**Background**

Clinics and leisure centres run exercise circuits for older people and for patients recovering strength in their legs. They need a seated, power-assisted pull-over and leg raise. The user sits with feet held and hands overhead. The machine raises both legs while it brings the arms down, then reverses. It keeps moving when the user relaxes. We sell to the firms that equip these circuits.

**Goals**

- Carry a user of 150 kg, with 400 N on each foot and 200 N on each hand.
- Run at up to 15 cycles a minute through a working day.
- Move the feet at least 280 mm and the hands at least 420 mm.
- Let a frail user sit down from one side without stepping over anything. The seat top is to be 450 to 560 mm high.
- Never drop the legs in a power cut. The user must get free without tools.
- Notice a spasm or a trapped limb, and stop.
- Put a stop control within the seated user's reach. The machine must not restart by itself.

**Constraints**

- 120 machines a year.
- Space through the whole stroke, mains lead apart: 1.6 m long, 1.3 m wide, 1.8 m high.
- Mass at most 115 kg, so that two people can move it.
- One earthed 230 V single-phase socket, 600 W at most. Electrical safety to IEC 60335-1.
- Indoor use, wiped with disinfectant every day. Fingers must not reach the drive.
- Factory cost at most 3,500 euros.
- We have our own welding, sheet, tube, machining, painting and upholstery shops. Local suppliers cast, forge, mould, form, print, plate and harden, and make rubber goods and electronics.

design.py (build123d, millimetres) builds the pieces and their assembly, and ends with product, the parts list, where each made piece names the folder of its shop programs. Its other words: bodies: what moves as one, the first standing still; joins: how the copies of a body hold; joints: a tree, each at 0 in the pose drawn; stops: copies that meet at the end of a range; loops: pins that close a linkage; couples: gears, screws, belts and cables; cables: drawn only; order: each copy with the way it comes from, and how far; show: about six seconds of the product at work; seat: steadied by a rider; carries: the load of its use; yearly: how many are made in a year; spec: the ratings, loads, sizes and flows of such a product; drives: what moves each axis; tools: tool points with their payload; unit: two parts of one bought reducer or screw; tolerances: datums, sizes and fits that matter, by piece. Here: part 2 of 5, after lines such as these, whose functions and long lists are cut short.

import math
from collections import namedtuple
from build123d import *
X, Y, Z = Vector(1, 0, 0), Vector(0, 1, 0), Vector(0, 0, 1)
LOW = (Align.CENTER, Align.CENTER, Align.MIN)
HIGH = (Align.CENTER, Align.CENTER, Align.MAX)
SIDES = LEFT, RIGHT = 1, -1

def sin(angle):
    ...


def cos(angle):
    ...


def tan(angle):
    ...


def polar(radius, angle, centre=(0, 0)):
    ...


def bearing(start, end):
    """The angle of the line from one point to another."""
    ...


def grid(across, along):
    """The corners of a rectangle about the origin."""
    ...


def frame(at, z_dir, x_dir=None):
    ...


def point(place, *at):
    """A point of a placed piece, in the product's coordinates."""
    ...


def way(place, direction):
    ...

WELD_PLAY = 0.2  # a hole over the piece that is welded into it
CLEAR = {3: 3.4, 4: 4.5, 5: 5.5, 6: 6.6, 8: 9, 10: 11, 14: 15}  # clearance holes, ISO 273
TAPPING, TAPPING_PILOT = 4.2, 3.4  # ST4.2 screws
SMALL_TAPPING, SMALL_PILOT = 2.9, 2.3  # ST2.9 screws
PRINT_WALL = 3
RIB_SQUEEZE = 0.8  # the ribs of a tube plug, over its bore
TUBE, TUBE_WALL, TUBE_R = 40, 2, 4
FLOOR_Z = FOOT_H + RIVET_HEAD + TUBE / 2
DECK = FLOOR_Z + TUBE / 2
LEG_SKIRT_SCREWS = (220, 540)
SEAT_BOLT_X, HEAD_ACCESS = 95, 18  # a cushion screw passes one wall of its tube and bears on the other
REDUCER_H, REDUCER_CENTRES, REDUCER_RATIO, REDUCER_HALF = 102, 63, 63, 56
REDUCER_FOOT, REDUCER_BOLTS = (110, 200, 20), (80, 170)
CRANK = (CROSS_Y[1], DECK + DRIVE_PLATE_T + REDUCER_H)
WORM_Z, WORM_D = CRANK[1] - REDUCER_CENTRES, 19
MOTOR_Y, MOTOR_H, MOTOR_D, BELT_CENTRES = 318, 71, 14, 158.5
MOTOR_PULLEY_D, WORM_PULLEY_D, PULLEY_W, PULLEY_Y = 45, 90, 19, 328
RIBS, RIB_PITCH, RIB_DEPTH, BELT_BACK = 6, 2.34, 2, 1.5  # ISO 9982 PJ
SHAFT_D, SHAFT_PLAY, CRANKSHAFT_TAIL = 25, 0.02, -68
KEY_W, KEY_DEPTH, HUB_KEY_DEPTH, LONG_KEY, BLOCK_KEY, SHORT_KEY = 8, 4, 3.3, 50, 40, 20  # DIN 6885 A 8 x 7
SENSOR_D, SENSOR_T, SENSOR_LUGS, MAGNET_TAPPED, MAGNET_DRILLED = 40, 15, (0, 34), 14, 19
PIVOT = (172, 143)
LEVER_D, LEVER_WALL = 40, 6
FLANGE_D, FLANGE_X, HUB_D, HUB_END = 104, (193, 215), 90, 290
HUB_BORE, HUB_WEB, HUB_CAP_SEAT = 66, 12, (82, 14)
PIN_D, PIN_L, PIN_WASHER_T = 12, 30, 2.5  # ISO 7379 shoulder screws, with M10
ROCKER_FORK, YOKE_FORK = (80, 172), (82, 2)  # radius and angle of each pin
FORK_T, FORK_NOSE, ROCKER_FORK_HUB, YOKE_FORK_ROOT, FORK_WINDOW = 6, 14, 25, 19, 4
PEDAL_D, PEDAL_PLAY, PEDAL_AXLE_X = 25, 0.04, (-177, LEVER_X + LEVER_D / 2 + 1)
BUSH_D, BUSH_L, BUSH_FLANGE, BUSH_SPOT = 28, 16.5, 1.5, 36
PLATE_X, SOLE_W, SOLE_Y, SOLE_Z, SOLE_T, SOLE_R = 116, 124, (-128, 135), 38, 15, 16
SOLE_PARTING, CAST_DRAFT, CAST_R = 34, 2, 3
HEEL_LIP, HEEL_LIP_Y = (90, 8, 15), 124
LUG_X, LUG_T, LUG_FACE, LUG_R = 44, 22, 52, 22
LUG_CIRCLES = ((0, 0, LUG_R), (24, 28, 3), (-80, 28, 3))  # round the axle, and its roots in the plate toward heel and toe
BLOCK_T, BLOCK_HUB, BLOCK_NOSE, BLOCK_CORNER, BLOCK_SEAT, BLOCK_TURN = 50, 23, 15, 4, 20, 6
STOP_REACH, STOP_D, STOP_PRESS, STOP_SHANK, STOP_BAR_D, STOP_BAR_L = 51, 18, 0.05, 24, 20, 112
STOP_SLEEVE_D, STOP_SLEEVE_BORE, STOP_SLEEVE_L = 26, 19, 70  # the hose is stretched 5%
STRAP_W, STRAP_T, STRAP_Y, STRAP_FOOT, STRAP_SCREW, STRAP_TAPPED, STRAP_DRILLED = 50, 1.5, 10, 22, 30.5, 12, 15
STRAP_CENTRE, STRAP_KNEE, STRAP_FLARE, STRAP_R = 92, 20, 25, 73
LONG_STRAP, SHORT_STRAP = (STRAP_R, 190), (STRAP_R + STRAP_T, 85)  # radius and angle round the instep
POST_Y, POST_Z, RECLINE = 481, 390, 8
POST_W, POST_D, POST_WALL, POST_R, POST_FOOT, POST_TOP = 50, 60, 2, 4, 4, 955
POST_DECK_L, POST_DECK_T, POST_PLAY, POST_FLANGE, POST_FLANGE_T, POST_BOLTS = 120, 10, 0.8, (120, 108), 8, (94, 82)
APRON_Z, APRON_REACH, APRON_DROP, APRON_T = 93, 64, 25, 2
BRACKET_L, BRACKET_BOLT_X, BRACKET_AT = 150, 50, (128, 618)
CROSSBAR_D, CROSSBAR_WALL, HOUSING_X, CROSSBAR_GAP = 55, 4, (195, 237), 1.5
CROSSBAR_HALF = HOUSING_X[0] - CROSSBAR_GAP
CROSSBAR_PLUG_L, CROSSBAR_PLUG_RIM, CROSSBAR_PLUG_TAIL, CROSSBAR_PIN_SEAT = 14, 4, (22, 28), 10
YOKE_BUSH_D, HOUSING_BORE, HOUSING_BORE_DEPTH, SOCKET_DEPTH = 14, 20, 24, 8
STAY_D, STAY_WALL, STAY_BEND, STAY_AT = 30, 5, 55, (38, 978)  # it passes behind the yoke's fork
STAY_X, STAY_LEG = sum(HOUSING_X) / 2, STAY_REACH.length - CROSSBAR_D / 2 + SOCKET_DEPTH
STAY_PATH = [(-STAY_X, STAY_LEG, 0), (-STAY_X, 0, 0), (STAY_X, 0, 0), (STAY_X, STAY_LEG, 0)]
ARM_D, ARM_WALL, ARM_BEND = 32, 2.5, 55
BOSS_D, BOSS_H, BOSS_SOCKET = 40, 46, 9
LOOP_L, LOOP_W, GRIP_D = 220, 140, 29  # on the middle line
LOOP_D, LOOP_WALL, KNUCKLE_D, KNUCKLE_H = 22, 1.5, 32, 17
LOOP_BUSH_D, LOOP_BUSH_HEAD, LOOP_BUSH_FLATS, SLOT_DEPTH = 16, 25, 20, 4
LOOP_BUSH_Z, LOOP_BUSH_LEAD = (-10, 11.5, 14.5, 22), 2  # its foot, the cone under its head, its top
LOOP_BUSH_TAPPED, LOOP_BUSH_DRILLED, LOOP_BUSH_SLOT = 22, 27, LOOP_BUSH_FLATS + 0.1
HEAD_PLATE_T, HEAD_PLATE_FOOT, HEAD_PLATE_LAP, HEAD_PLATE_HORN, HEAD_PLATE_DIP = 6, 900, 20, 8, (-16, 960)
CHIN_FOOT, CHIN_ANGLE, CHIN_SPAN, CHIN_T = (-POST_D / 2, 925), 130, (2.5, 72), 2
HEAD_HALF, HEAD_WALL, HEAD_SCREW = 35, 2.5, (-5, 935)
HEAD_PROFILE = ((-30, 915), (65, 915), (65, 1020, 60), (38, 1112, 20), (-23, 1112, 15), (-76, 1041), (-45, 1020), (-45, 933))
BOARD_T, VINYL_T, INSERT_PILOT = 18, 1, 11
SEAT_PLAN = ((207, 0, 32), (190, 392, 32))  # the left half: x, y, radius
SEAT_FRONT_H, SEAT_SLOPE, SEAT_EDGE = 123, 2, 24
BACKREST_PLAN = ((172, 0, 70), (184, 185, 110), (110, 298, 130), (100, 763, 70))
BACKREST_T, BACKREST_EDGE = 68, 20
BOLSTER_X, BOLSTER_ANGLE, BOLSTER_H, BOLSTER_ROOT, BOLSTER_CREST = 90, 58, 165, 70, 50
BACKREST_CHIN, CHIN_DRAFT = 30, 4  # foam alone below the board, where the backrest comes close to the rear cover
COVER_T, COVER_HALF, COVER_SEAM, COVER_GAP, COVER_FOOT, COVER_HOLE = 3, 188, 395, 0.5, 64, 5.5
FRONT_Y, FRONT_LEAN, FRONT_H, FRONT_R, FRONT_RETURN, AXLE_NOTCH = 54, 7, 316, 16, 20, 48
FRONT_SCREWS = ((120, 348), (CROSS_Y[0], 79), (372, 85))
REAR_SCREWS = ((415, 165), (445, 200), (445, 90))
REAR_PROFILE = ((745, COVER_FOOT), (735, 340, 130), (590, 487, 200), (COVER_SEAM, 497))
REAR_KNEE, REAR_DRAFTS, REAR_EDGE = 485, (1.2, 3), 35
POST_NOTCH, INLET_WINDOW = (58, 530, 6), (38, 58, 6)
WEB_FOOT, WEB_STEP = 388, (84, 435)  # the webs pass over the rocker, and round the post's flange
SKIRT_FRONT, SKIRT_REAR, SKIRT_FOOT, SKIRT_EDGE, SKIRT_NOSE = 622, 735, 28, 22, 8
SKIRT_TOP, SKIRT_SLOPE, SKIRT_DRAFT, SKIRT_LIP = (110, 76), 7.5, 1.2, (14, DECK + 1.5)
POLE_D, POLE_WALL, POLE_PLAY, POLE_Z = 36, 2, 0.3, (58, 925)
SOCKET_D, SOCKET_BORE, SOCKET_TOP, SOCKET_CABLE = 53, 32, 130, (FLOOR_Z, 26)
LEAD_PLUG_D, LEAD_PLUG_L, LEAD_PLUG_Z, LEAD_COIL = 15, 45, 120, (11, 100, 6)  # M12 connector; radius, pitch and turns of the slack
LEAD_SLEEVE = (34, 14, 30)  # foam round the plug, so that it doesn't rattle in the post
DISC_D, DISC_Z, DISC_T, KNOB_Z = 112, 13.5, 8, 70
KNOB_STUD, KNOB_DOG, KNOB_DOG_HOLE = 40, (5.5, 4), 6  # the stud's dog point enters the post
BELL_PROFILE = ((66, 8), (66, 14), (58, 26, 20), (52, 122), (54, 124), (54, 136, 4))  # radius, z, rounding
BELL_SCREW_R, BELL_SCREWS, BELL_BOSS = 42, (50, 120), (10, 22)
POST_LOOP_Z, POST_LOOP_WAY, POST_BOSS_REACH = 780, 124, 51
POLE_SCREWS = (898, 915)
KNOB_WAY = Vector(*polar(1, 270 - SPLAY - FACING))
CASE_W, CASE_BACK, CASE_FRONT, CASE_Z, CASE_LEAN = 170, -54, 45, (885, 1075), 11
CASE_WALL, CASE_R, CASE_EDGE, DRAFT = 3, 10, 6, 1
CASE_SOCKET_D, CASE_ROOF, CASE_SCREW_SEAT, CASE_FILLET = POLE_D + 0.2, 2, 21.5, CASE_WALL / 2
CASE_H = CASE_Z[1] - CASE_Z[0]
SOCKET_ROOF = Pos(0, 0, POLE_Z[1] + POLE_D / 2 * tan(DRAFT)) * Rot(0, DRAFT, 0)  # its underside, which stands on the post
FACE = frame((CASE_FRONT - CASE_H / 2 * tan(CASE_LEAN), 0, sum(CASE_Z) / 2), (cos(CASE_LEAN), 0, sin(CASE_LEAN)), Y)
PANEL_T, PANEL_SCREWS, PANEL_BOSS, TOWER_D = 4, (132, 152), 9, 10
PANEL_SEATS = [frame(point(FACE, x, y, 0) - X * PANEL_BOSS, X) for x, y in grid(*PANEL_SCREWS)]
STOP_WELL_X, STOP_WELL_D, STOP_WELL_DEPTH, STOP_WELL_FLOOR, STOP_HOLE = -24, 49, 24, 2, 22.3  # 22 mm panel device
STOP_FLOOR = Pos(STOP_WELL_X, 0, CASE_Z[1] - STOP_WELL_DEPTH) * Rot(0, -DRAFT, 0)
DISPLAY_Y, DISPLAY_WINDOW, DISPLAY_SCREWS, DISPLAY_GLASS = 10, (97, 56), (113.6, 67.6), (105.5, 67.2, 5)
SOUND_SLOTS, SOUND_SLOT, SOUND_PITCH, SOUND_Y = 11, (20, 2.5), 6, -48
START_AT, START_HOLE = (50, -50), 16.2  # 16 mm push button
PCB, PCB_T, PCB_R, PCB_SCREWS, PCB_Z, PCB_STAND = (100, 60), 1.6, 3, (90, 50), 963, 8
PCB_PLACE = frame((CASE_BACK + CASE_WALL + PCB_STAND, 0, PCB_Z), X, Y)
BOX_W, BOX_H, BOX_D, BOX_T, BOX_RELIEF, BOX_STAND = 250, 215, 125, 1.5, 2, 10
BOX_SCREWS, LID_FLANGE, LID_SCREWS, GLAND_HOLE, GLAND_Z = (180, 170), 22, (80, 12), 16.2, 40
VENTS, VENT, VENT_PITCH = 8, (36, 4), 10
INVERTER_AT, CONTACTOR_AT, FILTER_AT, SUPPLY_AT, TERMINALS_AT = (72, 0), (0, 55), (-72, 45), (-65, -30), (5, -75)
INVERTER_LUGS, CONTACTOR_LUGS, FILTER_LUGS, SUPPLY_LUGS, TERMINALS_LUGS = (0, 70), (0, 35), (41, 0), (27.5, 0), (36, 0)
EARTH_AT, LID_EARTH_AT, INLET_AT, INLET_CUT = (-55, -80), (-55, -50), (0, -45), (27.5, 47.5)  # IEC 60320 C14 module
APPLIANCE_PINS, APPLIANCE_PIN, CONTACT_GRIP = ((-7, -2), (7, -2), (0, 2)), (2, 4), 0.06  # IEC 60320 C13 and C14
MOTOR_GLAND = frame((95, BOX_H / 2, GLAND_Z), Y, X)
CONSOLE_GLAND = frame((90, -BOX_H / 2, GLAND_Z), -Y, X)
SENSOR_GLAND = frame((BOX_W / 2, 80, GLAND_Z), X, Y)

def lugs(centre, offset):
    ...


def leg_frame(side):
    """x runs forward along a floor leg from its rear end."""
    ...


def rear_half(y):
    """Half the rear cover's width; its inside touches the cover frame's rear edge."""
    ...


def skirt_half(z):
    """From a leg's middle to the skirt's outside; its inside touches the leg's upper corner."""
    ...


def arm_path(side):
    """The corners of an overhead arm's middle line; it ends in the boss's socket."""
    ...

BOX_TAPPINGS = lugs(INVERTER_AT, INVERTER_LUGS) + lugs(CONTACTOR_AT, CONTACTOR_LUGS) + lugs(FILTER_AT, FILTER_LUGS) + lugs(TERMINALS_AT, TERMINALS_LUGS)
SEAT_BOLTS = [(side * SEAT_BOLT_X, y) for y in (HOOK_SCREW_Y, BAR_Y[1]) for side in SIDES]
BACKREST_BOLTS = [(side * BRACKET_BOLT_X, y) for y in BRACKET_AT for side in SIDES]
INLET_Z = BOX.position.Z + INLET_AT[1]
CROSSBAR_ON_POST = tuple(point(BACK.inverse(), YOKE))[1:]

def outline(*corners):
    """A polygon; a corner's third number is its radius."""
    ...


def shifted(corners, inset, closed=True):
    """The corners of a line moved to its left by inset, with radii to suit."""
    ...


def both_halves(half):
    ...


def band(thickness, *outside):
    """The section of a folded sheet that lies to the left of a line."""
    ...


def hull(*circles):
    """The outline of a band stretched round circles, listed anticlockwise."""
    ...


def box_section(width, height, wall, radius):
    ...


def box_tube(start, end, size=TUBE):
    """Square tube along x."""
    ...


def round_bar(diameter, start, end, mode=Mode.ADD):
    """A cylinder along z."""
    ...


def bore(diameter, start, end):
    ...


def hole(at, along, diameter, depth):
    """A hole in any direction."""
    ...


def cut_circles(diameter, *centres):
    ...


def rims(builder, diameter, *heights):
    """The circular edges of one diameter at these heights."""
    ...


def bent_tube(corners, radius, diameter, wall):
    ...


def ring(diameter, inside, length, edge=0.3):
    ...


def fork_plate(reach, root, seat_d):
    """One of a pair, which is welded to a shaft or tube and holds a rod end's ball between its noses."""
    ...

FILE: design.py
def footplate_casting():
    """A smooth plate on two short lugs, drafted both ways from a parting just under the sole."""
    (toe, heel), under, (lip_w, lip_t, lip_h) = SOLE_Y, SOLE_Z - SOLE_T, HEEL_LIP
    with BuildPart() as lug:
        extrude(Plane.YZ * hull(*LUG_CIRCLES), LUG_T, both=True)
        flanks = [(LUG_T / 2 + (z - under) * tan(CAST_DRAFT), z) for z in (-2 * LUG_R, SOLE_Z)]
        extrude(Plane.XZ * outline(*both_halves(flanks)), heel, both=True, mode=Mode.INTERSECT)
        split(bisect_by=Plane.XY.offset(under + 1), keep=Keep.BOTTOM)
        fillet([e for e in lug.edges() if abs(e.center().X) > 1 and e.center().Z < under], CAST_R)
    with BuildPart() as plate:
        with BuildSketch(Plane.XY.offset(SOLE_PARTING)) as sole:
            with Locations((0, (toe + heel) / 2)):
                RectangleRounded(SOLE_W, heel - toe, SOLE_R)
        extrude(amount=SOLE_Z - SOLE_PARTING, taper=CAST_DRAFT)
        extrude(sole.sketch, SOLE_PARTING - under, dir=-Z, taper=CAST_DRAFT)
        fillet(plate.edges().group_by(Axis.Z)[0] + plate.edges().group_by(Axis.Z)[-1], CAST_R)
        with Locations(*[(side * LUG_X, 0) for side in SIDES]):
            add(lug.part)
        with BuildSketch(Plane.XY.offset(SOLE_Z)):
            with Locations((0, HEEL_LIP_Y)):
                SlotOverall(lip_w, lip_t)
        extrude(amount=lip_h, taper=CAST_DRAFT)
        fillet(plate.edges().group_by(Axis.Z)[-1], CAST_R - 0.5)
        fillet([e for face in plate.faces().filter_by(Plane.XY) for wire in face.inner_wires() for e in wire.edges()], CAST_R)
    return plate.part


def make_footplate():
    """Both lugs are bored in line for their bushes, and spot-faced for the flanges."""
    with BuildPart() as plate:
        add(footplate_casting())
        hole((-SOLE_W / 2, 0, 0), X, BUSH_D, SOLE_W)
        for side in SIDES:
            hole((side * LUG_FACE, 0, 0), side * X, BUSH_SPOT, LUG_T)
            hole((side * SOLE_W / 2, STRAP_Y, STRAP_SCREW), -side * X, 5, STRAP_TAPPED)  # M5
            hole((side * SOLE_W / 2, STRAP_Y, STRAP_SCREW), -side * X, 4.2, STRAP_DRILLED)
    return plate.part


def strap_straights(radius):
    """The lengths of a strap up the footplate's side, and from its knee out to the arch."""
    flare = (radius * cos(STRAP_FLARE) - (SOLE_W + STRAP_T) / 2 - STRAP_KNEE * (1 - cos(STRAP_FLARE))) / sin(STRAP_FLARE)
    return STRAP_CENTRE - (radius + STRAP_KNEE) * sin(STRAP_FLARE) - flare * cos(STRAP_FLARE) - STRAP_FOOT, flare


def strap(radius, angle):
    """Webbing with hook-and-loop tape: up the footplate's side, then round the instep."""
    rise, flare = strap_straights(radius)
    x, knee_z = (SOLE_W + STRAP_T) / 2, STRAP_FOOT + rise
    knee_end = polar(STRAP_KNEE, 180 - STRAP_FLARE, (x + STRAP_KNEE, knee_z))
    with BuildPart() as webbing:
        with BuildLine(Plane.XZ) as path:
            Line((x, STRAP_FOOT), (x, knee_z))
            CenterArc((x + STRAP_KNEE, knee_z), STRAP_KNEE, 180, -STRAP_FLARE)
            Line(knee_end, polar(flare, 90 - STRAP_FLARE, knee_end))
            CenterArc((0, STRAP_CENTRE), radius, -STRAP_FLARE, angle)
        with BuildSketch(Plane.XY.offset(STRAP_FOOT)):
            with Locations((x, 0)):
                Rectangle(STRAP_T, STRAP_W)
        sweep(path=path.wire())
        hole((0, 0, STRAP_SCREW), X, CLEAR[5], SOLE_W)
    return webbing.part


def make_long_strap():
    return strap(*LONG_STRAP)


def make_short_strap():
    return strap(*SHORT_STRAP)


def block_outline():
    with BuildSketch() as sketch:
        add(hull((0, 0, BLOCK_HUB), *[(BLOCK_CORNER - STOP_REACH - BLOCK_NOSE, side * (BLOCK_NOSE - BLOCK_CORNER), BLOCK_CORNER) for side in SIDES]))
        split(bisect_by=Plane.XZ.offset(-BLOCK_SEAT))  # the cross screw's seat
    return sketch.sketch


def make_stop_block():
    """A short link between the feet, which carries the stop bars. A key takes their moment, and the cross screw holds it in its place."""
    with BuildPart() as block:
        extrude(block_outline(), BLOCK_T, dir=Z)
        bore(PEDAL_D, 0, BLOCK_T)
        chamfer(block.edges().group_by(Axis.Z)[0] + block.edges().group_by(Axis.Z)[-1], 0.5)
        Box(PEDAL_D / 2 + HUB_KEY_DEPTH, KEY_W, BLOCK_T, align=(Align.MIN, Align.CENTER, Align.MIN), mode=Mode.SUBTRACT)
        hole((-STOP_REACH, 0, 0), Z, STOP_D, BLOCK_T)
        hole((0, 0, BLOCK_T / 2), Y, CLEAR[8], BLOCK_HUB)
    return block.part


def make_stop_bar():
    """z = 0 is its shoulder on the block; the hose slides on from the free end."""
    with BuildPart() as bar:
        round_bar(STOP_D + STOP_PRESS, -STOP_SHANK, 0)
        round_bar(STOP_BAR_D, 0, STOP_BAR_L)
        chamfer(rims(bar, STOP_D + STOP_PRESS, -STOP_SHANK), 1)
        chamfer(rims(bar, STOP_BAR_D, STOP_BAR_L), 2)
    return bar.part


# ---------------------------------------------------------------- back post and yoke


def make_back_post():
    with BuildPart() as post:
        extrude(Plane.XY.offset(POST_FOOT) * box_section(POST_W, POST_D, POST_WALL, POST_R), POST_TOP - POST_FOOT)
    return post.part


def make_post_flange():
    """The post passes through it, and is welded on its upper face"""
    with BuildPart() as plate:
        with BuildSketch():
            RectangleRounded(*POST_FLANGE, (POST_FLANGE[0] - POST_BOLTS[0]) / 2)
            RectangleRounded(POST_W + WELD_PLAY, POST_D + WELD_PLAY, POST_R, mode=Mode.SUBTRACT)
            cut_circles(CLEAR[10], *grid(*POST_BOLTS))
        extrude(amount=POST_FLANGE_T)
    return plate.part


def make_post_apron():
    """Shuts the rear cover's notch between the post and the seat; its origin lies on the post's front, level with its top"""
    with BuildPart() as apron:
        extrude(Plane.YZ * band(APRON_T, (0, 0), (-APRON_REACH, 0, 2 * APRON_T), (-APRON_REACH, -APRON_DROP)), POST_W / 2, both=True)
    return apron.part


def make_backrest_bracket():
    with BuildPart() as tube:
        box_tube(-BRACKET_L / 2, BRACKET_L / 2)
        for side in SIDES:
            hole((side * BRACKET_BOLT_X, 0, 0), Z, CLEAR[8], TUBE)
            hole((side * BRACKET_BOLT_X, 0, 0), -Z, HEAD_ACCESS, TUBE)
    return tube.part


def make_head_plate():
    """One on each side of the post: it cradles the stay behind, dips under the fork's pin, and reaches forward under the crossbar."""
    (stay_y, stay_z), (bar_y, bar_z), (dip_y, dip_z) = STAY_AT, CROSSBAR_ON_POST, HEAD_PLATE_DIP
    horn, lap, tip = STAY_D / 2 + HEAD_PLATE_HORN, HEAD_PLATE_LAP, polar(CHIN_SPAN[1], CHIN_ANGLE, CHIN_FOOT)
    throat = CHIN_FOOT[1] + (-lap - CHIN_FOOT[0]) * tan(CHIN_ANGLE)
    with BuildPart() as plate:
        with BuildSketch():
            add(outline((tip[0], bar_z - 4), tip, (-lap, throat, 5), (-lap, HEAD_PLATE_FOOT, 5), (lap, HEAD_PLATE_FOOT, 5), (lap, throat, 5),
                        (stay_y + horn, dip_z, 15), (stay_y + horn, stay_z), (stay_y - horn, stay_z), (stay_y - horn - 5, dip_z, 8), (dip_y, dip_z, 10),
                        (bar_y + CROSSBAR_D / 2 + HEAD_PLATE_HORN, bar_z - 4, 3)))
            cut_circles(STAY_D + WELD_PLAY, STAY_AT)
            cut_circles(CROSSBAR_D + 2 * CROSSBAR_GAP + 2, CROSSBAR_ON_POST)
            cut_circles(4, HEAD_SCREW)  # M4
        extrude(amount=HEAD_PLATE_T)
    return plate.part


def make_chin_plate():
    """Shuts the head from below, between the post and the crossbar; y runs up its slope."""
    with BuildPart() as plate:
        with Locations((0, CHIN_SPAN[0])):
            Box(POST_W, CHIN_SPAN[1] - CHIN_SPAN[0], CHIN_T, align=(Align.CENTER, Align.MIN, Align.MIN))
    return plate.part


def make_yoke_fork():
    """It stands on the crossbar's back, under the head cover"""
    return fork_plate(YOKE_FORK[0], YOKE_FORK_ROOT, CROSSBAR_D)


def make_yoke_stay():
    """One tube from housing to housing, so that its moment passes from side to side and not into the post's walls."""
    return bent_tube(STAY_PATH, STAY_BEND, STAY_D, STAY_WALL)


def make_end_housing():
    inner, outer = HOUSING_X
    with BuildPart() as housing:
        round_bar(CROSSBAR_D, inner, outer)
        chamfer(rims(housing, CROSSBAR_D, outer), 2)
        bore(YOKE_BUSH_D, inner, outer)
        chamfer(rims(housing, YOKE_BUSH_D, inner), 0.5)
        bore(HOUSING_BORE, outer - HOUSING_BORE_DEPTH, outer)
        hole((CROSSBAR_D / 2, 0, STAY_X), -X, STAY_D, SOCKET_DEPTH)
    return housing.part


def make_crossbar():
    half = CROSSBAR_HALF - CROSSBAR_PLUG_RIM
    with BuildPart() as tube:
        with BuildSketch(Plane.YZ):
            Circle(CROSSBAR_D / 2)
            Circle(CROSSBAR_D / 2 - CROSSBAR_WALL, mode=Mode.SUBTRACT)
        extrude(amount=half, both=True)
        for side in SIDES:
            root, knee, *_ = arm_path(side)
            hole(root, knee - root, ARM_D, 2 * CROSSBAR_D)
    return tube.part


def make_crossbar_plug():
    """It holds a shoulder screw, on which the yoke turns."""
    end, spigot, (tail_d, length) = CROSSBAR_HALF, CROSSBAR_D - 2 * CROSSBAR_WALL - WELD_PLAY, CROSSBAR_PLUG_TAIL
    with BuildPart() as plug:
        round_bar(CROSSBAR_D, end - CROSSBAR_PLUG_RIM, end)
        round_bar(spigot, end - CROSSBAR_PLUG_L, end)
        round_bar(tail_d, end - length, end)
        chamfer(rims(plug, spigot, end - CROSSBAR_PLUG_L), 1)
        chamfer(rims(plug, CROSSBAR_D, end), 0.5)
        bore(10, 0, end)  # M10
        bore(PIN_D, end - CROSSBAR_PIN_SEAT, end)
    return plug.part


def make_left_arm():
    return bent_tube(arm_path(LEFT), ARM_BEND, ARM_D, ARM_WALL)


def make_right_arm():
    return bent_tube(arm_path(RIGHT), ARM_BEND, ARM_D, ARM_WALL)


def make_arm_boss():
    half = BOSS_H / 2
    with BuildPart() as boss:
        round_bar(BOSS_D, -half, half)
        chamfer(boss.edges().filter_by(GeomType.CIRCLE), 1)
        bore(CLEAR[10], -half, half)
        hole((BOSS_D / 2, 0, 0), -X, ARM_D, BOSS_SOCKET)
        with Locations((0, 0, -half)):
            Box(BOSS_D, LOOP_BUSH_SLOT, SLOT_DEPTH, align=LOW, mode=Mode.SUBTRACT)  # keeps the loop from turning
    return boss.part


LOOP_STRAIGHT, LOOP_BUSH_AT = (LOOP_L - LOOP_W) / 2, (-LOOP_L / 2, 0)


def loop_half(diameter, inside=0):
    """A U on the loop's middle line, open toward x."""
    radius = LOOP_W / 2
    with BuildPart() as half:
        with BuildLine() as path:
            Line((0, radius), (-LOOP_STRAIGHT, radius))
            CenterArc((-LOOP_STRAIGHT, 0), radius, 90, 180)
            Line((-LOOP_STRAIGHT, -radius), (0, -radius))
        with BuildSketch(Plane((0, radius, 0), x_dir=(0, cos(45), sin(45)), z_dir=-X)):
            Circle(diameter / 2)
            if inside:
                Circle(inside / 2, mode=Mode.SUBTRACT)
        sweep(path=path.wire())
    return half.part


def whole_loop(diameter):
    with BuildPart() as loop:
        with PolarLocations(0, 2):
            add(loop_half(diameter))
    return loop.part


def make_hand_loop_end():
    """A loop's core is two such halves; they meet in its long sides, where they are welded and dressed"""
    return loop_half(LOOP_D, LOOP_D - 2 * LOOP_WALL)


def make_hand_loop():
    with BuildPart() as tube:
        add(make_hand_loop_end())
        hole((*LOOP_BUSH_AT, -LOOP_D), Z, LOOP_BUSH_D, 2 * LOOP_D)
    return tube.part


def loop_bush_blank():
    foot, neck, head, top = LOOP_BUSH_Z
    with BuildPart() as bush:
        round_bar(LOOP_BUSH_D - WELD_PLAY, foot, neck)
        chamfer(rims(bush, LOOP_BUSH_D - WELD_PLAY, foot), LOOP_BUSH_LEAD)
        with Locations((0, 0, neck)):
            Cone((LOOP_BUSH_D - WELD_PLAY) / 2, LOOP_BUSH_HEAD / 2, head - neck, align=LOW)
        round_bar(LOOP_BUSH_HEAD, head, top)
    return bush.part


def make_loop_bush():
    """Its thread is blind, so that no foam runs into it."""
    top = LOOP_BUSH_Z[-1]
    with BuildPart() as bush:
        add(loop_bush_blank())
        bore(10, top - LOOP_BUSH_TAPPED, top)  # M10
        bore(8.5, top - LOOP_BUSH_DRILLED, top)
        with Locations(*[(0, side * LOOP_BUSH_FLATS, top) for side in SIDES]):
            Box(LOOP_BUSH_HEAD, LOOP_BUSH_FLATS, SLOT_DEPTH + 0.5, align=HIGH, mode=Mode.SUBTRACT)
    return bush.part


def loop_core():
    """The room that the welded loop takes in the grip's mould."""
    with BuildPart() as core:
        add(whole_loop(LOOP_D))
        with Locations(LOOP_BUSH_AT):
            add(loop_bush_blank())
    return core.part


def grip_shape():
    """It swells to a low knuckle round the bush's head."""
    radius = KNUCKLE_D / 2
    with BuildPart() as shape:
        with BuildSketch(Plane.XZ.shift_origin((-LOOP_L / 2, 0, 0))):
            with BuildLine():
                CenterArc((0, 0), radius, -90, 90)
                Polyline((radius, 0), (radius - KNUCKLE_H * tan(2 * DRAFT), KNUCKLE_H), (0, KNUCKLE_H), (0, -radius))
            make_face()
        revolve(axis=Axis((*LOOP_BUSH_AT, 0), Z))
        add(whole_loop(GRIP_D))
    return shape.part


def make_loop_grip():
    """Soft integral-skin foam, moulded round the welded loop."""
    with BuildPart() as grip:
        add(grip_shape())
        add(loop_core(), mode=Mode.SUBTRACT)
    return grip.part


def make_head_cover():
    """Slides down over the head plates; open in front below the crossbar."""
    (_, foot), (back, _), *_, brow, _, _ = HEAD_PROFILE
    inside, plate = HEAD_HALF - HEAD_WALL, POST_W / 2 + HEAD_PLATE_T
    with BuildPart() as cover:
        extrude(Plane.YZ * outline(*HEAD_PROFILE), HEAD_HALF, both=True)
        flanks = [e for e in cover.edges() if abs(e.center().X) > inside and e.center().Z > foot + 1]
        fillet([e for e in flanks if e.center().Z > brow[1] or e.center().Y > 0], 4)
        with BuildSketch(Plane.YZ):
            add(outline(*shifted(HEAD_PROFILE, HEAD_WALL)))
            add(outline((brow[0] - 10, foot - 10), (back - HEAD_WALL, foot - 10), (back - HEAD_WALL, STAY_AT[1]), (0, brow[1]), (brow[0] - 10, brow[1])))
        extrude(amount=inside, both=True, mode=Mode.SUBTRACT)
        for side in SIDES:
            with Locations(frame((side * plate, *HEAD_SCREW), side * X)):
                Cylinder(5, inside - plate, align=LOW)
        with BuildSketch(Plane.YZ):
            with Locations((STAY_AT[0], foot)):
                SlotCenterToCenter(2 * (STAY_AT[1] - foot), STAY_D + 3, rotation=90)
            with Locations(CROSSBAR_ON_POST):
                Circle(CROSSBAR_D / 2 + CROSSBAR_GAP)
            with Locations(HEAD_SCREW):
                Circle(CLEAR[4] / 2)
        extrude(amount=HEAD_HALF, both=True, mode=Mode.SUBTRACT)
    return cover.part


# ---------------------------------------------------------------- cushions; z = 0 is the board's back


def plan(half, inset):
    return outline(*shifted(both_halves(half), inset))


def seat_shape(inset):
    with BuildPart() as cushion:
        extrude(plan(SEAT_PLAN, inset), SEAT_FRONT_H, dir=Z)
        split(bisect_by=Plane((0, 0, SEAT_FRONT_H - inset), z_dir=(0, sin(SEAT_SLOPE), cos(SEAT_SLOPE))), keep=Keep.BOTTOM)
        fillet(cushion.faces().sort_by(Axis.Z)[-1].edges(), SEAT_EDGE - inset)
    return cushion.part


def backrest_shape(inset):
    """Flat in the middle; where the outline widens, the face sweeps forward into the bolsters."""
    wide = BACKREST_PLAN[1][0] + 40
    crest = BOLSTER_X + (BOLSTER_H - BACKREST_T) / tan(BOLSTER_ANGLE)
    section = ((wide, -10), (wide, BOLSTER_H), (crest, BOLSTER_H, BOLSTER_CREST), (BOLSTER_X, BACKREST_T, BOLSTER_ROOT))
    with BuildPart() as cushion:
        extrude(plan(BACKREST_PLAN, inset), wide, dir=Z)
        extrude(Plane.XZ * outline(*shifted(both_halves(section), inset)), 2 * BACKREST_PLAN[-1][1], both=True, mode=Mode.INTERSECT)
        rim = [e for e in cushion.edges() if e.bounding_box().min.Z > 1]
        fillet([e for e in rim if not (e.geom_type == GeomType.LINE and abs(e.tangent_at(0).Y) > 0.9999)], BACKREST_EDGE - inset)
    return cushion.part


def cushion_board(half, bolts, chin=0):
    with BuildPart() as board:
        with BuildSketch():
            add(plan(half, VINYL_T))
            split(bisect_by=Plane((0, chin, 0), z_dir=Y))
            cut_circles(INSERT_PILOT, *bolts)
        extrude(amount=BOARD_T)
    return board.part


def board_room(chin):
    """What the board takes from the foam."""
    with BuildPart() as room:
        extrude(Plane.YZ * outline((chin - BOARD_T * tan(CHIN_DRAFT), 0), (800, 0), (800, BOARD_T), (chin, BOARD_T)), 250, both=True)
    return room.part


def cushion_foam(shape, chin=0):
    with BuildPart() as foam:
        add(shape(VINYL_T))
        add(board_room(chin), mode=Mode.SUBTRACT)
    return foam.part


def cushion_vinyl(shape):
    with BuildPart() as vinyl:
        add(shape(0))
        add(shape(VINYL_T), mode=Mode.SUBTRACT)
    return vinyl.part


def make_seat_board():
    return cushion_board(SEAT_PLAN, SEAT_BOLTS)


def make_seat_foam():
    return cushion_foam(seat_shape)


def make_seat_vinyl():
    return cushion_vinyl(seat_shape)


def make_backrest_board():
    return cushion_board(BACKREST_PLAN, BACKREST_BOLTS, BACKREST_CHIN)


def make_backrest_foam():
    return cushion_foam(backrest_shape, BACKREST_CHIN)


def make_backrest_vinyl():
    return cushion_vinyl(backrest_shape)


# ---------------------------------------------------------------- covers, in the product's coordinates

FRONT = Pos(0, FRONT_Y, COVER_FOOT) * Rot(FRONT_LEAN, 0, 0)


def make_front_cover():
    low, high, seam = point(FRONT, 0, FRONT_RETURN, 0), point(FRONT, 0, FRONT_RETURN, FRONT_H), COVER_SEAM - COVER_GAP
    with BuildPart() as cover:
        with BuildSketch(Plane(FRONT)):
            add(band(COVER_T, (-COVER_HALF, FRONT_RETURN), (-COVER_HALF, 0, FRONT_R), (COVER_HALF, 0, FRONT_R), (COVER_HALF, FRONT_RETURN)))
        extrude(amount=FRONT_H)
        with BuildSketch(Plane.YZ.offset(-COVER_HALF), Plane.YZ.offset(COVER_HALF - COVER_T)):
            add(outline((low.Y, low.Z), (seam, low.Z), (seam, high.Z), (high.Y, high.Z)))
            cut_circles(COVER_HOLE, *FRONT_SCREWS)
        extrude(amount=COVER_T)
        with BuildSketch(Plane.YZ.offset(COVER_HALF)):
            with Locations((PIVOT[0], low.Z)):
                SlotCenterToCenter(2 * (PIVOT[1] - low.Z), AXLE_NOTCH, rotation=90)
        extrude(amount=-COVER_T, mode=Mode.SUBTRACT)
    return cover.part


def rear_cover_shape(inset, beyond=0):
    """The hump as a solid; beyond carries it on past its open front and bottom."""
    foot, *hump, brow = shifted(REAR_PROFILE, inset, closed=False)
    foot, brow = polar(beyond + inset, bearing(hump[0], foot), foot), polar(beyond + inset, bearing(hump[-1], brow), brow)
    far = REAR_PROFILE[0][0] + 20
    half = ((rear_half(brow[0]) - inset, brow[0]), (rear_half(REAR_KNEE) - inset, REAR_KNEE, 1000), (rear_half(far) - inset, far))
    with BuildPart() as shape:
        extrude(Plane.YZ * outline((brow[0], foot[1] - 2 * beyond), foot, *hump, brow), 2 * COVER_HALF, both=True)
        extrude(outline(*both_halves(half)), 2 * brow[1], dir=Z, mode=Mode.INTERSECT)
        flanks = [e for e in shape.edges() if abs(e.center().X) > COVER_HALF / 2 and e.center().Y > brow[0] + 1 and e.center().Z > foot[1] + 1]
        fillet([e for e in flanks if abs(e.tangent_at(0).Z) < 0.9999], REAR_EDGE - inset)
    return shape.part


def make_rear_cover():
    (notch_w, notch_y, notch_r), rear = POST_NOTCH, REAR_PROFILE[0][0]
    with BuildPart() as cover:
        add(rear_cover_shape(0))
        add(rear_cover_shape(COVER_T, 10), mode=Mode.SUBTRACT)
        with BuildSketch(Plane.XY.offset(POST_Z)):
            with Locations((0, COVER_SEAM)):
                RectangleRounded(notch_w, 2 * (notch_y - COVER_SEAM), notch_r)
        extrude(amount=150, mode=Mode.SUBTRACT)
        with BuildSketch(Plane.XZ.offset(-rear)):
            with Locations((0, INLET_Z)):
                RectangleRounded(*INLET_WINDOW)
        extrude(amount=20, mode=Mode.SUBTRACT)
        for screw in REAR_SCREWS:
            hole((-2 * COVER_HALF, *screw), X, COVER_HOLE, 4 * COVER_HALF)
    return cover.part


def make_cover_web():
    """Shuts the rear cover's front beside the post, where the seat's rounded corner would let a finger in"""
    *_, hump, brow = REAR_PROFILE
    slope, inner, outer = bearing(brow, hump), POST_NOTCH[0] / 2, rear_half(COVER_SEAM + COVER_T) - COVER_T
    top = brow[1] - COVER_T / cos(slope) + COVER_T * tan(slope)
    with BuildPart() as web:
        with BuildSketch():
            add(outline((WEB_STEP[0], WEB_FOOT), (outer, WEB_FOOT), (outer, top, REAR_EDGE - COVER_T), (inner, top), (inner, WEB_STEP[1], 5), (*WEB_STEP, 5)))
        extrude(amount=COVER_T)
    return web.part


def skirt_shape(side, inset, beyond=0):
    """The slope over a floor leg as a solid; its outer wall lies on the leg's side."""
    leg_place, foot = leg_frame(LEFT), SKIRT_FOOT - beyond
    wall, front = skirt_half(foot) - inset, SKIRT_FRONT - inset + beyond * tan(SKIRT_DRAFT)
    corners = [point(leg_place, along, across, 0) for along, across in ((front, wall), (-beyond, wall), (-beyond, -30), (front, -200))]
    top = Plane((0, *SKIRT_TOP), z_dir=(0, -sin(SKIRT_SLOPE), cos(SKIRT_SLOPE))).offset(-inset)
    with BuildPart() as shape:
        extrude(Plane.XY.offset(foot) * outline(*[(p.X, p.Y) for p in corners]), 200, dir=Z, taper=SKIRT_DRAFT)
        split(bisect_by=top, keep=Keep.BOTTOM)
        fillet(shape.faces().sort_by(Axis.Z)[-1].edges().sort_by(Axis.X)[-1], SKIRT_EDGE - inset)
        nose = shape.faces().sort_by(Axis(leg_place.position, way(leg_place, X)))[-1]
        fillet([e for e in nose.edges() if e.center().Z > foot + 1 and e.center().X > COVER_HALF], SKIRT_NOSE - inset)
        if side == RIGHT:
            mirror(about=Plane.YZ, mode=Mode.REPLACE)
    return shape.part


def skirt_edge(side):
    """The skirt's inner edge in plan, along the covers."""
    return [(side * (rear_half(max(y, COVER_SEAM)) + COVER_GAP), y) for y in (0, COVER_SEAM, REAR_KNEE, SKIRT_REAR)]


def skirt(side):
    (lip_depth, lip_z), place = SKIRT_LIP, leg_frame(side)
    with BuildPart() as cover:
        add(skirt_shape(side, 0))
        add(skirt_shape(side, COVER_T, 10), mode=Mode.SUBTRACT)
        extrude(outline(*skirt_edge(side), (side * 500, SKIRT_REAR), (side * 500, 0)), 300, dir=Z, mode=Mode.INTERSECT)
        with Locations(place * Pos(SKIRT_FRONT, 0, lip_z - FLOOR_Z)):
            Box(2 * lip_depth, 500, lip_z, align=HIGH, mode=Mode.SUBTRACT)  # the leg comes out below the front lip
        for along in LEG_SKIRT_SCREWS:
            hole(point(place, along, 0, 0), way(place, side * Y), CLEAR[5], TUBE)
    return cover.part


def make_left_skirt():
    return skirt(LEFT)


def make_right_skirt():
    return skirt(RIGHT)


# ---------------------------------------------------------------- console post; z = 0 is the floor, x points away along the leg


def make_post_socket():
    foot, (cable_z, cable_d) = DISC_Z + DISC_T, SOCKET_CABLE
    with BuildPart() as socket:
        round_bar(SOCKET_D, foot, SOCKET_TOP)
        bore(SOCKET_BORE, foot, SOCKET_TOP)
        bore(POLE_D + POLE_PLAY, POLE_Z[0], SOCKET_TOP)
        chamfer(rims(socket, POLE_D + POLE_PLAY, SOCKET_TOP), 1)
        hole((0, 0, cable_z), -X, cable_d, SOCKET_D)
        hole((0, 0, KNOB_Z), X, 8, SOCKET_D)  # M8
    return socket.part


def bell_screws(side):
    return [polar(BELL_SCREW_R, side * angle) for angle in BELL_SCREWS]


def make_post_disc():
    with BuildPart() as disc:
        with BuildSketch():
            Circle(DISC_D / 2)
            cut_circles(8, (0, 0))  # M8, for the levelling foot
            cut_circles(CLEAR[5], *bell_screws(LEFT), *bell_screws(RIGHT))
        extrude(amount=DISC_T)
    return disc.part


def bell(side):
    """One half of the cover round the post's foot."""
    top, neck, (boss_d, boss_h), floor = BELL_PROFILE[-1][1], POLE_D / 2 + 0.5, BELL_BOSS, DISC_Z + DISC_T
    outside = (*BELL_PROFILE, (neck, top))
    with BuildPart() as half:
        revolve(Plane.XZ * band(PRINT_WALL, *outside), Axis.Z if side == LEFT else -Axis.Z, 180)
        for angle in BELL_SCREWS:
            with Locations(Rot(0, 0, side * angle) * Pos(BELL_SCREW_R, 0, floor)):
                Cylinder(boss_d / 2, boss_h, align=LOW)
                Box(BELL_PROFILE[2][0] - BELL_SCREW_R - 2, PRINT_WALL, boss_h, align=(Align.MIN, Align.CENTER, Align.MIN))
                Cylinder(TAPPING_PILOT / 2, boss_h, align=LOW, mode=Mode.SUBTRACT)
        Box(BELL_PROFILE[0][0], TUBE + 2, DECK + 1, align=(Align.MAX, Align.CENTER, Align.MIN), mode=Mode.SUBTRACT)
        hole((0, 0, KNOB_Z), X, CLEAR[8] + 1, BELL_PROFILE[0][0])
        split(bisect_by=Plane((0, side * 0.3, 0), z_dir=side * Y))  # the seam
    return half.part


def make_left_bell():
    return bell(LEFT)


def make_right_bell():
    return bell(RIGHT)


def make_console_post():
    """x points toward the user."""
    with BuildPart() as tube:
        round_bar(POLE_D, *POLE_Z)
        bore(POLE_D - 2 * POLE_WALL, *POLE_Z)
        for z in POLE_SCREWS:
            hole((0, 0, z), X, TAPPING_PILOT, POLE_D)
        hole((0, 0, KNOB_Z), KNOB_WAY, KNOB_DOG_HOLE, POLE_D)
    return tube.part


POST_STUB_L = POST_BOSS_REACH - BOSS_D / 2 + BOSS_SOCKET


def make_post_stub():
    """From the grab loop's boss to the post, to which it is coped."""
    with BuildPart() as tube:
        round_bar(ARM_D, 0, POST_STUB_L)
        bore(ARM_D - 2 * ARM_WALL, 0, POST_STUB_L)
        hole((-ARM_D, 0, POST_STUB_L), X, POLE_D, 2 * ARM_D)
    return tube.part

def case_shape(inset):
    """The console as a solid, drafted toward its back and not yet cut off at its face."""
    with BuildPart() as shape:
        with BuildSketch(Plane.YZ.offset(CASE_FRONT)):
            with Locations((0, sum(CASE_Z) / 2)):
                RectangleRounded(CASE_W - 2 * inset, CASE_H - 2 * inset, CASE_R - inset)
        extrude(amount=CASE_FRONT - CASE_BACK - inset, dir=-X, taper=DRAFT)
        fillet(shape.faces().sort_by(Axis.X)[0].edges(), CASE_EDGE - inset)
    return shape.part


def horseshoe(radius, back, corner=3):
    """Half round toward the user, and widening a little toward the back."""
    half = radius - back * tan(DRAFT) - corner
    return hull((0, 0, radius), (back + corner, half, corner), (back + corner, -half, corner))


def case_pockets():
    """What the mould's two slides form: the post's socket, and the stop button's well."""
    top, wall, depth = POLE_Z[1] + CASE_ROOF, CASE_WALL, POLE_Z[1] - CASE_Z[0] + 22
    with BuildPart() as below:
        extrude(Plane.XY.offset(top) * horseshoe(CASE_SOCKET_D / 2, CASE_BACK + wall + 0.5, 1.5), depth, dir=-Z, taper=-0.6 * DRAFT)
        with BuildSketch(Plane.XY.offset(top)):
            with Locations((-CASE_SOCKET_D / 2, 0)):
                Rectangle(-CASE_BACK, wall, align=(Align.MAX, Align.CENTER))  # a rib behind the post
        extrude(amount=-depth, taper=0.6 * DRAFT, mode=Mode.SUBTRACT)
        split(bisect_by=Plane(SOCKET_ROOF), keep=Keep.BOTTOM)
        fillet([e for e in below.edges() if abs(e.center().Y) < wall and e.center().X < CASE_BACK + 2 * wall and e.length > depth / 2], CASE_FILLET - 0.3)  # the rib's root
        round_bar(GLAND_HOLE, POLE_Z[1], top + 1)  # a gland grips the lead
    with BuildPart() as above:
        extrude(STOP_FLOOR * horseshoe(STOP_WELL_D / 2, CASE_BACK + wall + 0.8 - STOP_WELL_X, 1.5), STOP_WELL_DEPTH + 20, dir=way(STOP_FLOOR, Z), taper=-1.6 * DRAFT)
        fillet(above.faces().sort_by(Axis.Z)[0].edges(), CASE_FILLET - 0.3)
        with Locations(STOP_FLOOR.position + Z):
            Cylinder(STOP_HOLE / 2, STOP_WELL_FLOOR + 1.3, align=HIGH)
    return below.part, above.part


def case_room():
    """The inside, which the mould's core forms, round the socket, the well, the screws' towers and the board's bosses."""
    wall, socket_r = CASE_WALL, CASE_SOCKET_D / 2 + CASE_WALL
    socket_top = SOCKET_ROOF * Pos(0, 0, CASE_ROOF)
    with BuildPart() as room:
        add(case_shape(wall))
        extrude(socket_top * horseshoe(socket_r, CASE_BACK - 5), 2 * CASE_SOCKET_D, dir=way(socket_top, -Z), mode=Mode.SUBTRACT)
        fillet(room.edges(Select.NEW), CASE_FILLET)
        well = STOP_FLOOR * Pos(0, 0, -STOP_WELL_FLOOR)
        extrude(well * horseshoe(STOP_WELL_D / 2 + wall, CASE_BACK), 2 * STOP_WELL_DEPTH, dir=way(well, Z), mode=Mode.SUBTRACT)
        fillet(room.edges(Select.NEW), CASE_FILLET)
        for seat in PANEL_SEATS:
            length = seat.position.X - CASE_BACK
            with Locations(seat):
                Cone(TOWER_D / 2 + wall + length * tan(DRAFT / 2), TOWER_D / 2 + wall, length, align=HIGH, mode=Mode.SUBTRACT)
            fillet(room.edges(Select.NEW), CASE_FILLET)
        with Locations(*[PCB_PLACE * Pos(x, y, 0) for x, y in grid(*PCB_SCREWS)]):
            Cone(3.3, 3, PCB_STAND + 1, align=HIGH, mode=Mode.SUBTRACT)
            fillet(room.edges(Select.NEW), CASE_FILLET)
            Cylinder(SMALL_PILOT / 2, PCB_STAND + 0.5, align=HIGH)
        with Locations(*[frame((CASE_SCREW_SEAT, 0, z), X, -Y) for z in POLE_SCREWS]):
            Cylinder(4.5, 2, align=HIGH, mode=Mode.SUBTRACT)  # a flat seat for each screw into the post
            Cylinder(CLEAR[4] / 2, wall + 2, align=HIGH)
    return room.part


def make_console_case():
    with BuildPart() as case:
        add(case_shape(0))
        add([case_room(), *case_pockets()], mode=Mode.SUBTRACT)
        for seat in PANEL_SEATS:
            length = seat.position.X - CASE_BACK
            with Locations(seat * Pos(0, 0, -CASE_WALL)):
                Cone(TOWER_D / 2 + length * tan(DRAFT / 2), TOWER_D / 2, length, align=HIGH, mode=Mode.SUBTRACT)
                fillet(case.edges(Select.LAST).sort_by(Axis.X)[-1], CASE_FILLET / 2)
                Cylinder(CLEAR[4] / 2, CASE_WALL, align=LOW, mode=Mode.SUBTRACT)
        split(bisect_by=Plane(FACE), keep=Keep.BOTTOM)
    return case.part


def make_console_panel():
    with BuildPart() as panel:
        with BuildSketch():
            RectangleRounded(CASE_W, CASE_H / cos(CASE_LEAN), CASE_R)
            with Locations((0, DISPLAY_Y)):
                RectangleRounded(*DISPLAY_WINDOW, 2, mode=Mode.SUBTRACT)
            with Locations((0, SOUND_Y)):
                with GridLocations(SOUND_PITCH, 0, SOUND_SLOTS, 1):
                    SlotOverall(*SOUND_SLOT, rotation=90, mode=Mode.SUBTRACT)  # for the buzzer
            cut_circles(START_HOLE, START_AT)
        extrude(amount=PANEL_T)
        chamfer(panel.faces().sort_by(Axis.Z)[-1].outer_wire().edges(), 1.5)
        with Locations(*[(x, DISPLAY_Y + y, -DISPLAY_GLASS[2] - 0.3) for x, y in grid(*DISPLAY_SCREWS)]):
            Cylinder(3.5, DISPLAY_GLASS[2] + 0.3, align=LOW)
            Cylinder(SMALL_PILOT / 2, 8.5, align=LOW, mode=Mode.SUBTRACT)
        with Locations(*[FACE.inverse() * seat for seat in PANEL_SEATS]):
            Cylinder(5, PANEL_BOSS + 1.5, align=LOW)
            Cylinder(TAPPING_PILOT / 2, PANEL_BOSS + 1.5, align=LOW, mode=Mode.SUBTRACT)
    return panel.part


def make_console_board():
    with BuildPart() as board:
        with BuildSketch():
            RectangleRounded(*PCB, PCB_R)
            cut_circles(3.2, *grid(*PCB_SCREWS))
        extrude(amount=PCB_T)
    return board.part


# ---------------------------------------------------------------- electrical box


def make_electrical_tray():
    bend = 2 * BOX_T
    with BuildPart() as tray:
        for plane, width, length in ((Plane.XZ, BOX_W, BOX_H), (Plane.YZ, BOX_H, BOX_W)):
            section = band(BOX_T, (-width / 2, BOX_D), (-width / 2, 0, bend), (width / 2, 0, bend), (width / 2, BOX_D))
            extrude(plane * section, length / 2 - bend - BOX_RELIEF, both=True)
        for diameter, centres in ((CLEAR[5], grid(*BOX_SCREWS)), (TAPPING_PILOT, BOX_TAPPINGS), (CLEAR[3], lugs(SUPPLY_AT, SUPPLY_LUGS)), (4, [EARTH_AT])):
            for centre in centres:
                hole((*centre, 0), Z, diameter, BOX_T)
        for gland in (MOTOR_GLAND, CONSOLE_GLAND, SENSOR_GLAND):
            hole(gland.position, way(gland, -Z), GLAND_HOLE, BOX_T)
        for side in SIDES:
            hole((-BOX_W / 2, side * LID_SCREWS[0], BOX_D - LID_SCREWS[1]), X, TAPPING_PILOT, BOX_W)
    return tray.part


def make_electrical_lid():
    half, top = BOX_W / 2 + BOX_T, BOX_D + 2 * BOX_T
    with BuildPart() as lid:
        section = band(BOX_T, (half, BOX_D - LID_FLANGE), (half, top, 2 * BOX_T), (-half, top, 2 * BOX_T), (-half, BOX_D - LID_FLANGE))
        extrude(Plane.XZ * section, BOX_H / 2, both=True)
        with BuildSketch(Plane.XY.offset(top)):
            with Locations(INLET_AT):
                Rectangle(*INLET_CUT)
            with Locations(LID_EARTH_AT):
                Circle(2)  # M4 clinch stud
            with Locations(*[(INVERTER_AT[0], side * 50) for side in SIDES]):
                with GridLocations(0, VENT_PITCH, 1, VENTS):
                    SlotOverall(*VENT)
        extrude(amount=-BOX_T, mode=Mode.SUBTRACT)
        for side in SIDES:
            hole((-half, side * LID_SCREWS[0], BOX_D - LID_SCREWS[1]), X, CLEAR[4], 2 * half)
    return lid.part


# ---------------------------------------------------------------- bought units, by their outsides


def make_reducer_case():
    """About the wheel's middle: the wheel turns about x, the worm below it about y."""
    worm = frame((0, 0, -REDUCER_CENTRES), Y)
    with BuildPart() as case:
        with Locations(frame((0, 0, 0), X)):
            Cylinder(66, 86)
            Cylinder(46, 103)  # bearing covers
        Box(86, 120, REDUCER_H - REDUCER_FOOT[2], align=HIGH)
        with Locations(worm):
            Cylinder(30, 144)
        with BuildSketch(Plane.XY.offset(-REDUCER_H)):
            RectangleRounded(*REDUCER_FOOT[:2], 10)
            cut_circles(10, *grid(*REDUCER_BOLTS))  # M10
        extrude(amount=REDUCER_FOOT[2])
        with Locations(frame((0, 0, 0), X)):
            Cylinder(59, 72, mode=Mode.SUBTRACT)  # oil room
            Cylinder(20.05, 2 * REDUCER_HALF, mode=Mode.SUBTRACT)
        with Locations(worm):
            Cylinder(22, 90, mode=Mode.SUBTRACT)
        hole((0, 62, -REDUCER_CENTRES), -Y, WORM_D + 0.1, 150)
    return case.part


def make_reducer_wheel():
    with BuildPart() as wheel:
        Cylinder(20, 2 * REDUCER_HALF)
        Cylinder(REDUCER_CENTRES - 15.5, 26)
        Cylinder(SHAFT_D / 2, 2 * REDUCER_HALF, mode=Mode.SUBTRACT)
        Box(SHAFT_D / 2 + HUB_KEY_DEPTH, KEY_W, 2 * REDUCER_HALF, align=(Align.MIN, Align.CENTER, Align.CENTER), mode=Mode.SUBTRACT)
    return wheel.part


def make_reducer_worm():
    """z = 0 is the input shaft's end; its key comes with it."""
    middle = CRANK[0] - PULLEY_Y
    with BuildPart() as worm:
        round_bar(WORM_D, 0, middle + 60)
        round_bar(30, middle - 30, middle + 30)
        chamfer(rims(worm, WORM_D, 0), 1)
        with Locations((WORM_D / 2 - 0.5, 0, 17)):
            Box(6, 6, 25)
    return worm.part


def rib_section():
    """The belt's ribs, below the pulley's rim at y = 0; x runs across the belt."""
    with BuildSketch() as ribs:
        with GridLocations(RIB_PITCH, 0, RIBS, 1):
            Polygon((-1, 0), (RIB_DEPTH * tan(20) - 1, -RIB_DEPTH), (1 - RIB_DEPTH * tan(20), -RIB_DEPTH), (1, 0), align=None)
    return ribs.sketch


def pulley(diameter, shaft_d, key_w, key_depth, hub_d, length):
    with BuildPart() as wheel:
        round_bar(diameter, 0, PULLEY_W)
        round_bar(hub_d, 0, length)
        revolve(Plane((diameter / 2, 0, PULLEY_W / 2), x_dir=Z, z_dir=Y) * rib_section(), Axis.Z, mode=Mode.SUBTRACT)
        bore(shaft_d, 0, length)
        Box(shaft_d / 2 + key_depth, key_w, length, align=(Align.MIN, Align.CENTER, Align.MIN), mode=Mode.SUBTRACT)
        hole((0, 0, PULLEY_W + 5), Y, 5, hub_d)  # M5 set screw
    return wheel.part


def make_motor_pulley():
    return pulley(MOTOR_PULLEY_D, MOTOR_D, 5, 2.3, 28, PULLEY_W + 10)


def make_worm_pulley():
    return pulley(WORM_PULLEY_D, WORM_D, 6, 2.8, 34, PULLEY_W + 14)


def make_belt():
    """In its own plane, about the worm pulley."""
    path = hull((0, 0, WORM_PULLEY_D / 2), (0, BELT_CENTRES, MOTOR_PULLEY_D / 2)).wire()
    with BuildPart() as belt:
        with BuildSketch(Plane((0, -WORM_PULLEY_D / 2, 0), x_dir=Z, z_dir=X)):
            add(rib_section())
            Rectangle(RIBS * RIB_PITCH, BELT_BACK, align=(Align.CENTER, Align.MIN))
        sweep(path=path)
    return belt.part


def make_stop_sleeve():
    return ring(STOP_SLEEVE_D, STOP_SLEEVE_BORE, STOP_SLEEVE_L, edge=0)


def make_crank_sensor():
    """z = 0 is the sensing face; it reads the angle of the magnet in the crankshaft's end."""
    with BuildPart() as sensor:
        round_bar(SENSOR_D, 0, SENSOR_T)
        fillet(rims(sensor, SENSOR_D, SENSOR_T), 2)
        foot_plate(SENSOR_LUGS)
    return sensor.part


def make_sensor_magnet():
    with BuildPart() as screw:
        hexagon(13, 0, 5)
        round_bar(8, -10, 0)  # M8
        chamfer(rims(screw, 8, -10), 0.6)
    return screw.part


def lead_connector():
    with BuildPart() as body:
        round_bar(LEAD_PLUG_D, 0, LEAD_PLUG_L - 15)
        with Locations((0, 0, LEAD_PLUG_L - 15)):
            Cone(LEAD_PLUG_D / 2, 5, 15, align=LOW)
    return body.part


def make_lead_plug():
    """M12, A-coded; z = 0 is where it meets the socket."""
    with BuildPart() as plug:
        add(lead_connector())
        round_bar(12, -8, 0)  # M12 x 1
    return plug.part


def make_lead_socket():
    with BuildPart() as socket:
        add(lead_connector())
        bore(12, 0, 10)  # M12 x 1
    return socket.part


def make_lead_sleeve():
    return ring(*LEAD_SLEEVE, edge=0)


def ribbed_plug(diameter, inside, head, depth, dish=0):
    with BuildPart() as plug:
        round_bar(diameter, 0, head)
        fillet(rims(plug, diameter, head), head * 0.6)
        round_bar(inside - 2, -depth, 0)
        for k in (1, 2, 3):
            round_bar(inside + RIB_SQUEEZE, -depth * k / 3.3, 0.9 - depth * k / 3.3)
        bore(inside - 4.4, -depth, head - dish - 1.2)
        if dish:
            bore(diameter - 12, head - dish, head)  # the face lies behind a rim
        for angle in (0, 90):
            Box(diameter, 1.5, depth, rotation=(0, 0, angle), align=HIGH, mode=Mode.SUBTRACT)  # four legs that spring in
    return plug.part


def make_hub_cap():
    return ribbed_plug(HUB_D, HUB_CAP_SEAT[0], 3, 13, dish=1.5)


def make_lever_plug():
    return ribbed_plug(LEVER_D, LEVER_D - 2 * LEVER_WALL, 3, 13, dish=1.5)


def make_housing_plug():
    return ribbed_plug(HOUSING_BORE + 4, HOUSING_BORE, 1.5, 6)


def make_post_knob():
    """The stud points to -z from z = 0."""
    with BuildPart() as knob:
        round_bar(28, 2, 12)
        fillet(rims(knob, 28, 12), 4)
        with PolarLocations(15, 12):
            Cylinder(2, 24, mode=Mode.SUBTRACT)
        round_bar(14, 0, 2)
        round_bar(8, -KNOB_STUD, 0)  # M8
        round_bar(KNOB_DOG[0], -KNOB_STUD - KNOB_DOG[1], 0)
    return knob.part


def foot_plate(offset):
    """With a screw hole at each end."""
    with BuildSketch() as plate:
        SlotCenterToCenter(2 * max(offset), 11, rotation=bearing((0, 0), offset))
        cut_circles(CLEAR[4], *lugs((0, 0), offset))
    extrude(plate.sketch, 3, dir=Z)


def unit_on_lugs(width, height, depth, offset):
    with BuildPart() as unit:
        Box(width, height, depth, align=LOW)
        fillet(unit.edges().filter_by(Axis.Z), 2)
        foot_plate(offset)
    return unit.part


def make_inverter():
    with BuildPart() as inverter:
        add(unit_on_lugs(68, 128, 108, INVERTER_LUGS))
        with Locations((0, 0, 20)):
            with GridLocations(7, 0, 8, 1):
                Box(4, 128, 30, mode=Mode.SUBTRACT)  # air runs up through the heat sink
        with Locations((0, 35, 108)):
            Box(48, 36, 2, mode=Mode.SUBTRACT)  # keypad
        with Locations((0, -64, 75)):
            Box(56, 16, 40, mode=Mode.SUBTRACT)  # terminals
    return inverter.part


def make_contactor():
    with BuildPart() as contactor:
        add(unit_on_lugs(45, 58, 57, CONTACTOR_LUGS))
        with Locations((0, 0, 57)):
            with GridLocations(8.5, 40, 5, 2):
                Cylinder(3, 16, mode=Mode.SUBTRACT)  # terminal screws
    return contactor.part


def make_mains_filter():
    return unit_on_lugs(68, 50, 30, FILTER_LUGS)


def make_filter_terminals():
    """An insulating block at each end of the can, for the line and for the load."""
    with BuildPart() as blocks:
        with Locations((0, 0, 18)):
            with GridLocations(0, 60, 1, 2):
                Box(62, 10, 18)
            with GridLocations(24, 70, 3, 2):
                Cylinder(2, 7, rotation=(90, 0, 0), mode=Mode.SUBTRACT)
    return blocks.part


def make_terminal_block():
    with BuildPart() as block:
        add(unit_on_lugs(60, 22, 18, TERMINALS_LUGS))
        with Locations((0, 0, 18)):
            with GridLocations(4.8, 11, 12, 2):
                Cylinder(2, 8, mode=Mode.SUBTRACT)
    return block.part


def make_display():
    """z = 0 is the front of its board."""
    with BuildPart() as display:
        with BuildSketch():
            RectangleRounded(120, 74, 3)
            cut_circles(3.2, *grid(*DISPLAY_SCREWS))
        extrude(amount=-PCB_T)
        Box(*DISPLAY_GLASS, align=LOW)
        with Locations((50, 0, -PCB_T)):
            Box(8, 13, 6, align=HIGH)  # four-pole socket
    return display.part


def make_appliance_contacts():
    """Three sleeves that grip the inlet's pins; the lead's cores are crimped to their tails."""
    with BuildPart() as contacts:
        with Locations(*APPLIANCE_PINS):
            Box(3.2, 5.2, 30)
            Box(APPLIANCE_PIN[0] - CONTACT_GRIP, APPLIANCE_PIN[1], 15, align=HIGH, mode=Mode.SUBTRACT)
    return contacts.part


def make_appliance_connector():
    """IEC 60320 C13; z = 0 is the inlet's face."""
    with BuildPart() as plug:
        with BuildSketch():
            Polygon((-11.8, -7.9), (11.8, -7.9), (11.8, 3.1), (7, 7.9), (-7, 7.9), (-11.8, 3.1), align=None)
            with Locations(*APPLIANCE_PINS):
                Rectangle(2.4, 4.4, mode=Mode.SUBTRACT)
        extrude(amount=-16)
        with BuildSketch():
            RectangleRounded(27, 19, 3)
        extrude(amount=30)
        with Locations((0, 0, 30)):
            Cone(7, 4.5, 20, align=LOW)
        add(make_appliance_contacts(), mode=Mode.SUBTRACT)
    return plug.part


# ---------------------------------------------------------------- standard parts


def hexagon(across_flats, start, end, mode=Mode.ADD):
    with BuildSketch() as sketch:
        RegularPolygon(across_flats / 2, 6, major_radius=False)
    extrude(Plane.XY.offset(start) * sketch.sketch, end - start, mode=mode)


def make_hex_bolt(d, length):  # ISO 4017
    across, height = {6: (10, 4), 10: (16, 6.4), 14: (21, 8.8)}[d]
    with BuildPart() as bolt:
        hexagon(across, 0, height)
        round_bar(d, -length, 0)
        chamfer(rims(bolt, d, -length), 0.6)
    return bolt.part


def make_cap_screw(d, length):  # ISO 4762
    with BuildPart() as screw:
        round_bar({5: 8.5, 8: 13, 10: 16}[d], 0, d)
        round_bar(d, -length, 0)
        chamfer(rims(screw, d, -length), 0.6)
        hexagon({5: 4, 8: 6, 10: 8}[d], d / 2, d, Mode.SUBTRACT)
    return screw.part


def make_shoulder_screw(d, length):  # ISO 7379; z = 0 is the shoulder's end
    size, reach, neck, neck_l, head, height, key, socket = {12: (10, 16, 7.91, 3, 18, 8, 6, 4.9)}[d]
    with BuildPart() as screw:
        round_bar(head, length, length + height)
        round_bar(0.94 * d, 0, length)
        round_bar(d, 0, length - 2)
        round_bar(neck, -neck_l, 0)
        round_bar(size, -reach, -neck_l)
        chamfer(rims(screw, head, length + height) + rims(screw, size, -reach), 0.7)
        chamfer(rims(screw, d, 0), 0.3)
        hexagon(key, length + height - socket, length + height, Mode.SUBTRACT)
    return screw.part


def round_head(diameter, height, crown):
    with BuildSketch() as sketch:
        with BuildLine():
            Polyline((crown / 2, height), (0, height), (0, 0), (diameter / 2, 0), (diameter / 2, height * 0.2))
            RadiusArc((diameter / 2, height * 0.2), (crown / 2, height), -diameter * 0.6)
        make_face()
    revolve(Plane.XZ * sketch.sketch, Axis.Z)
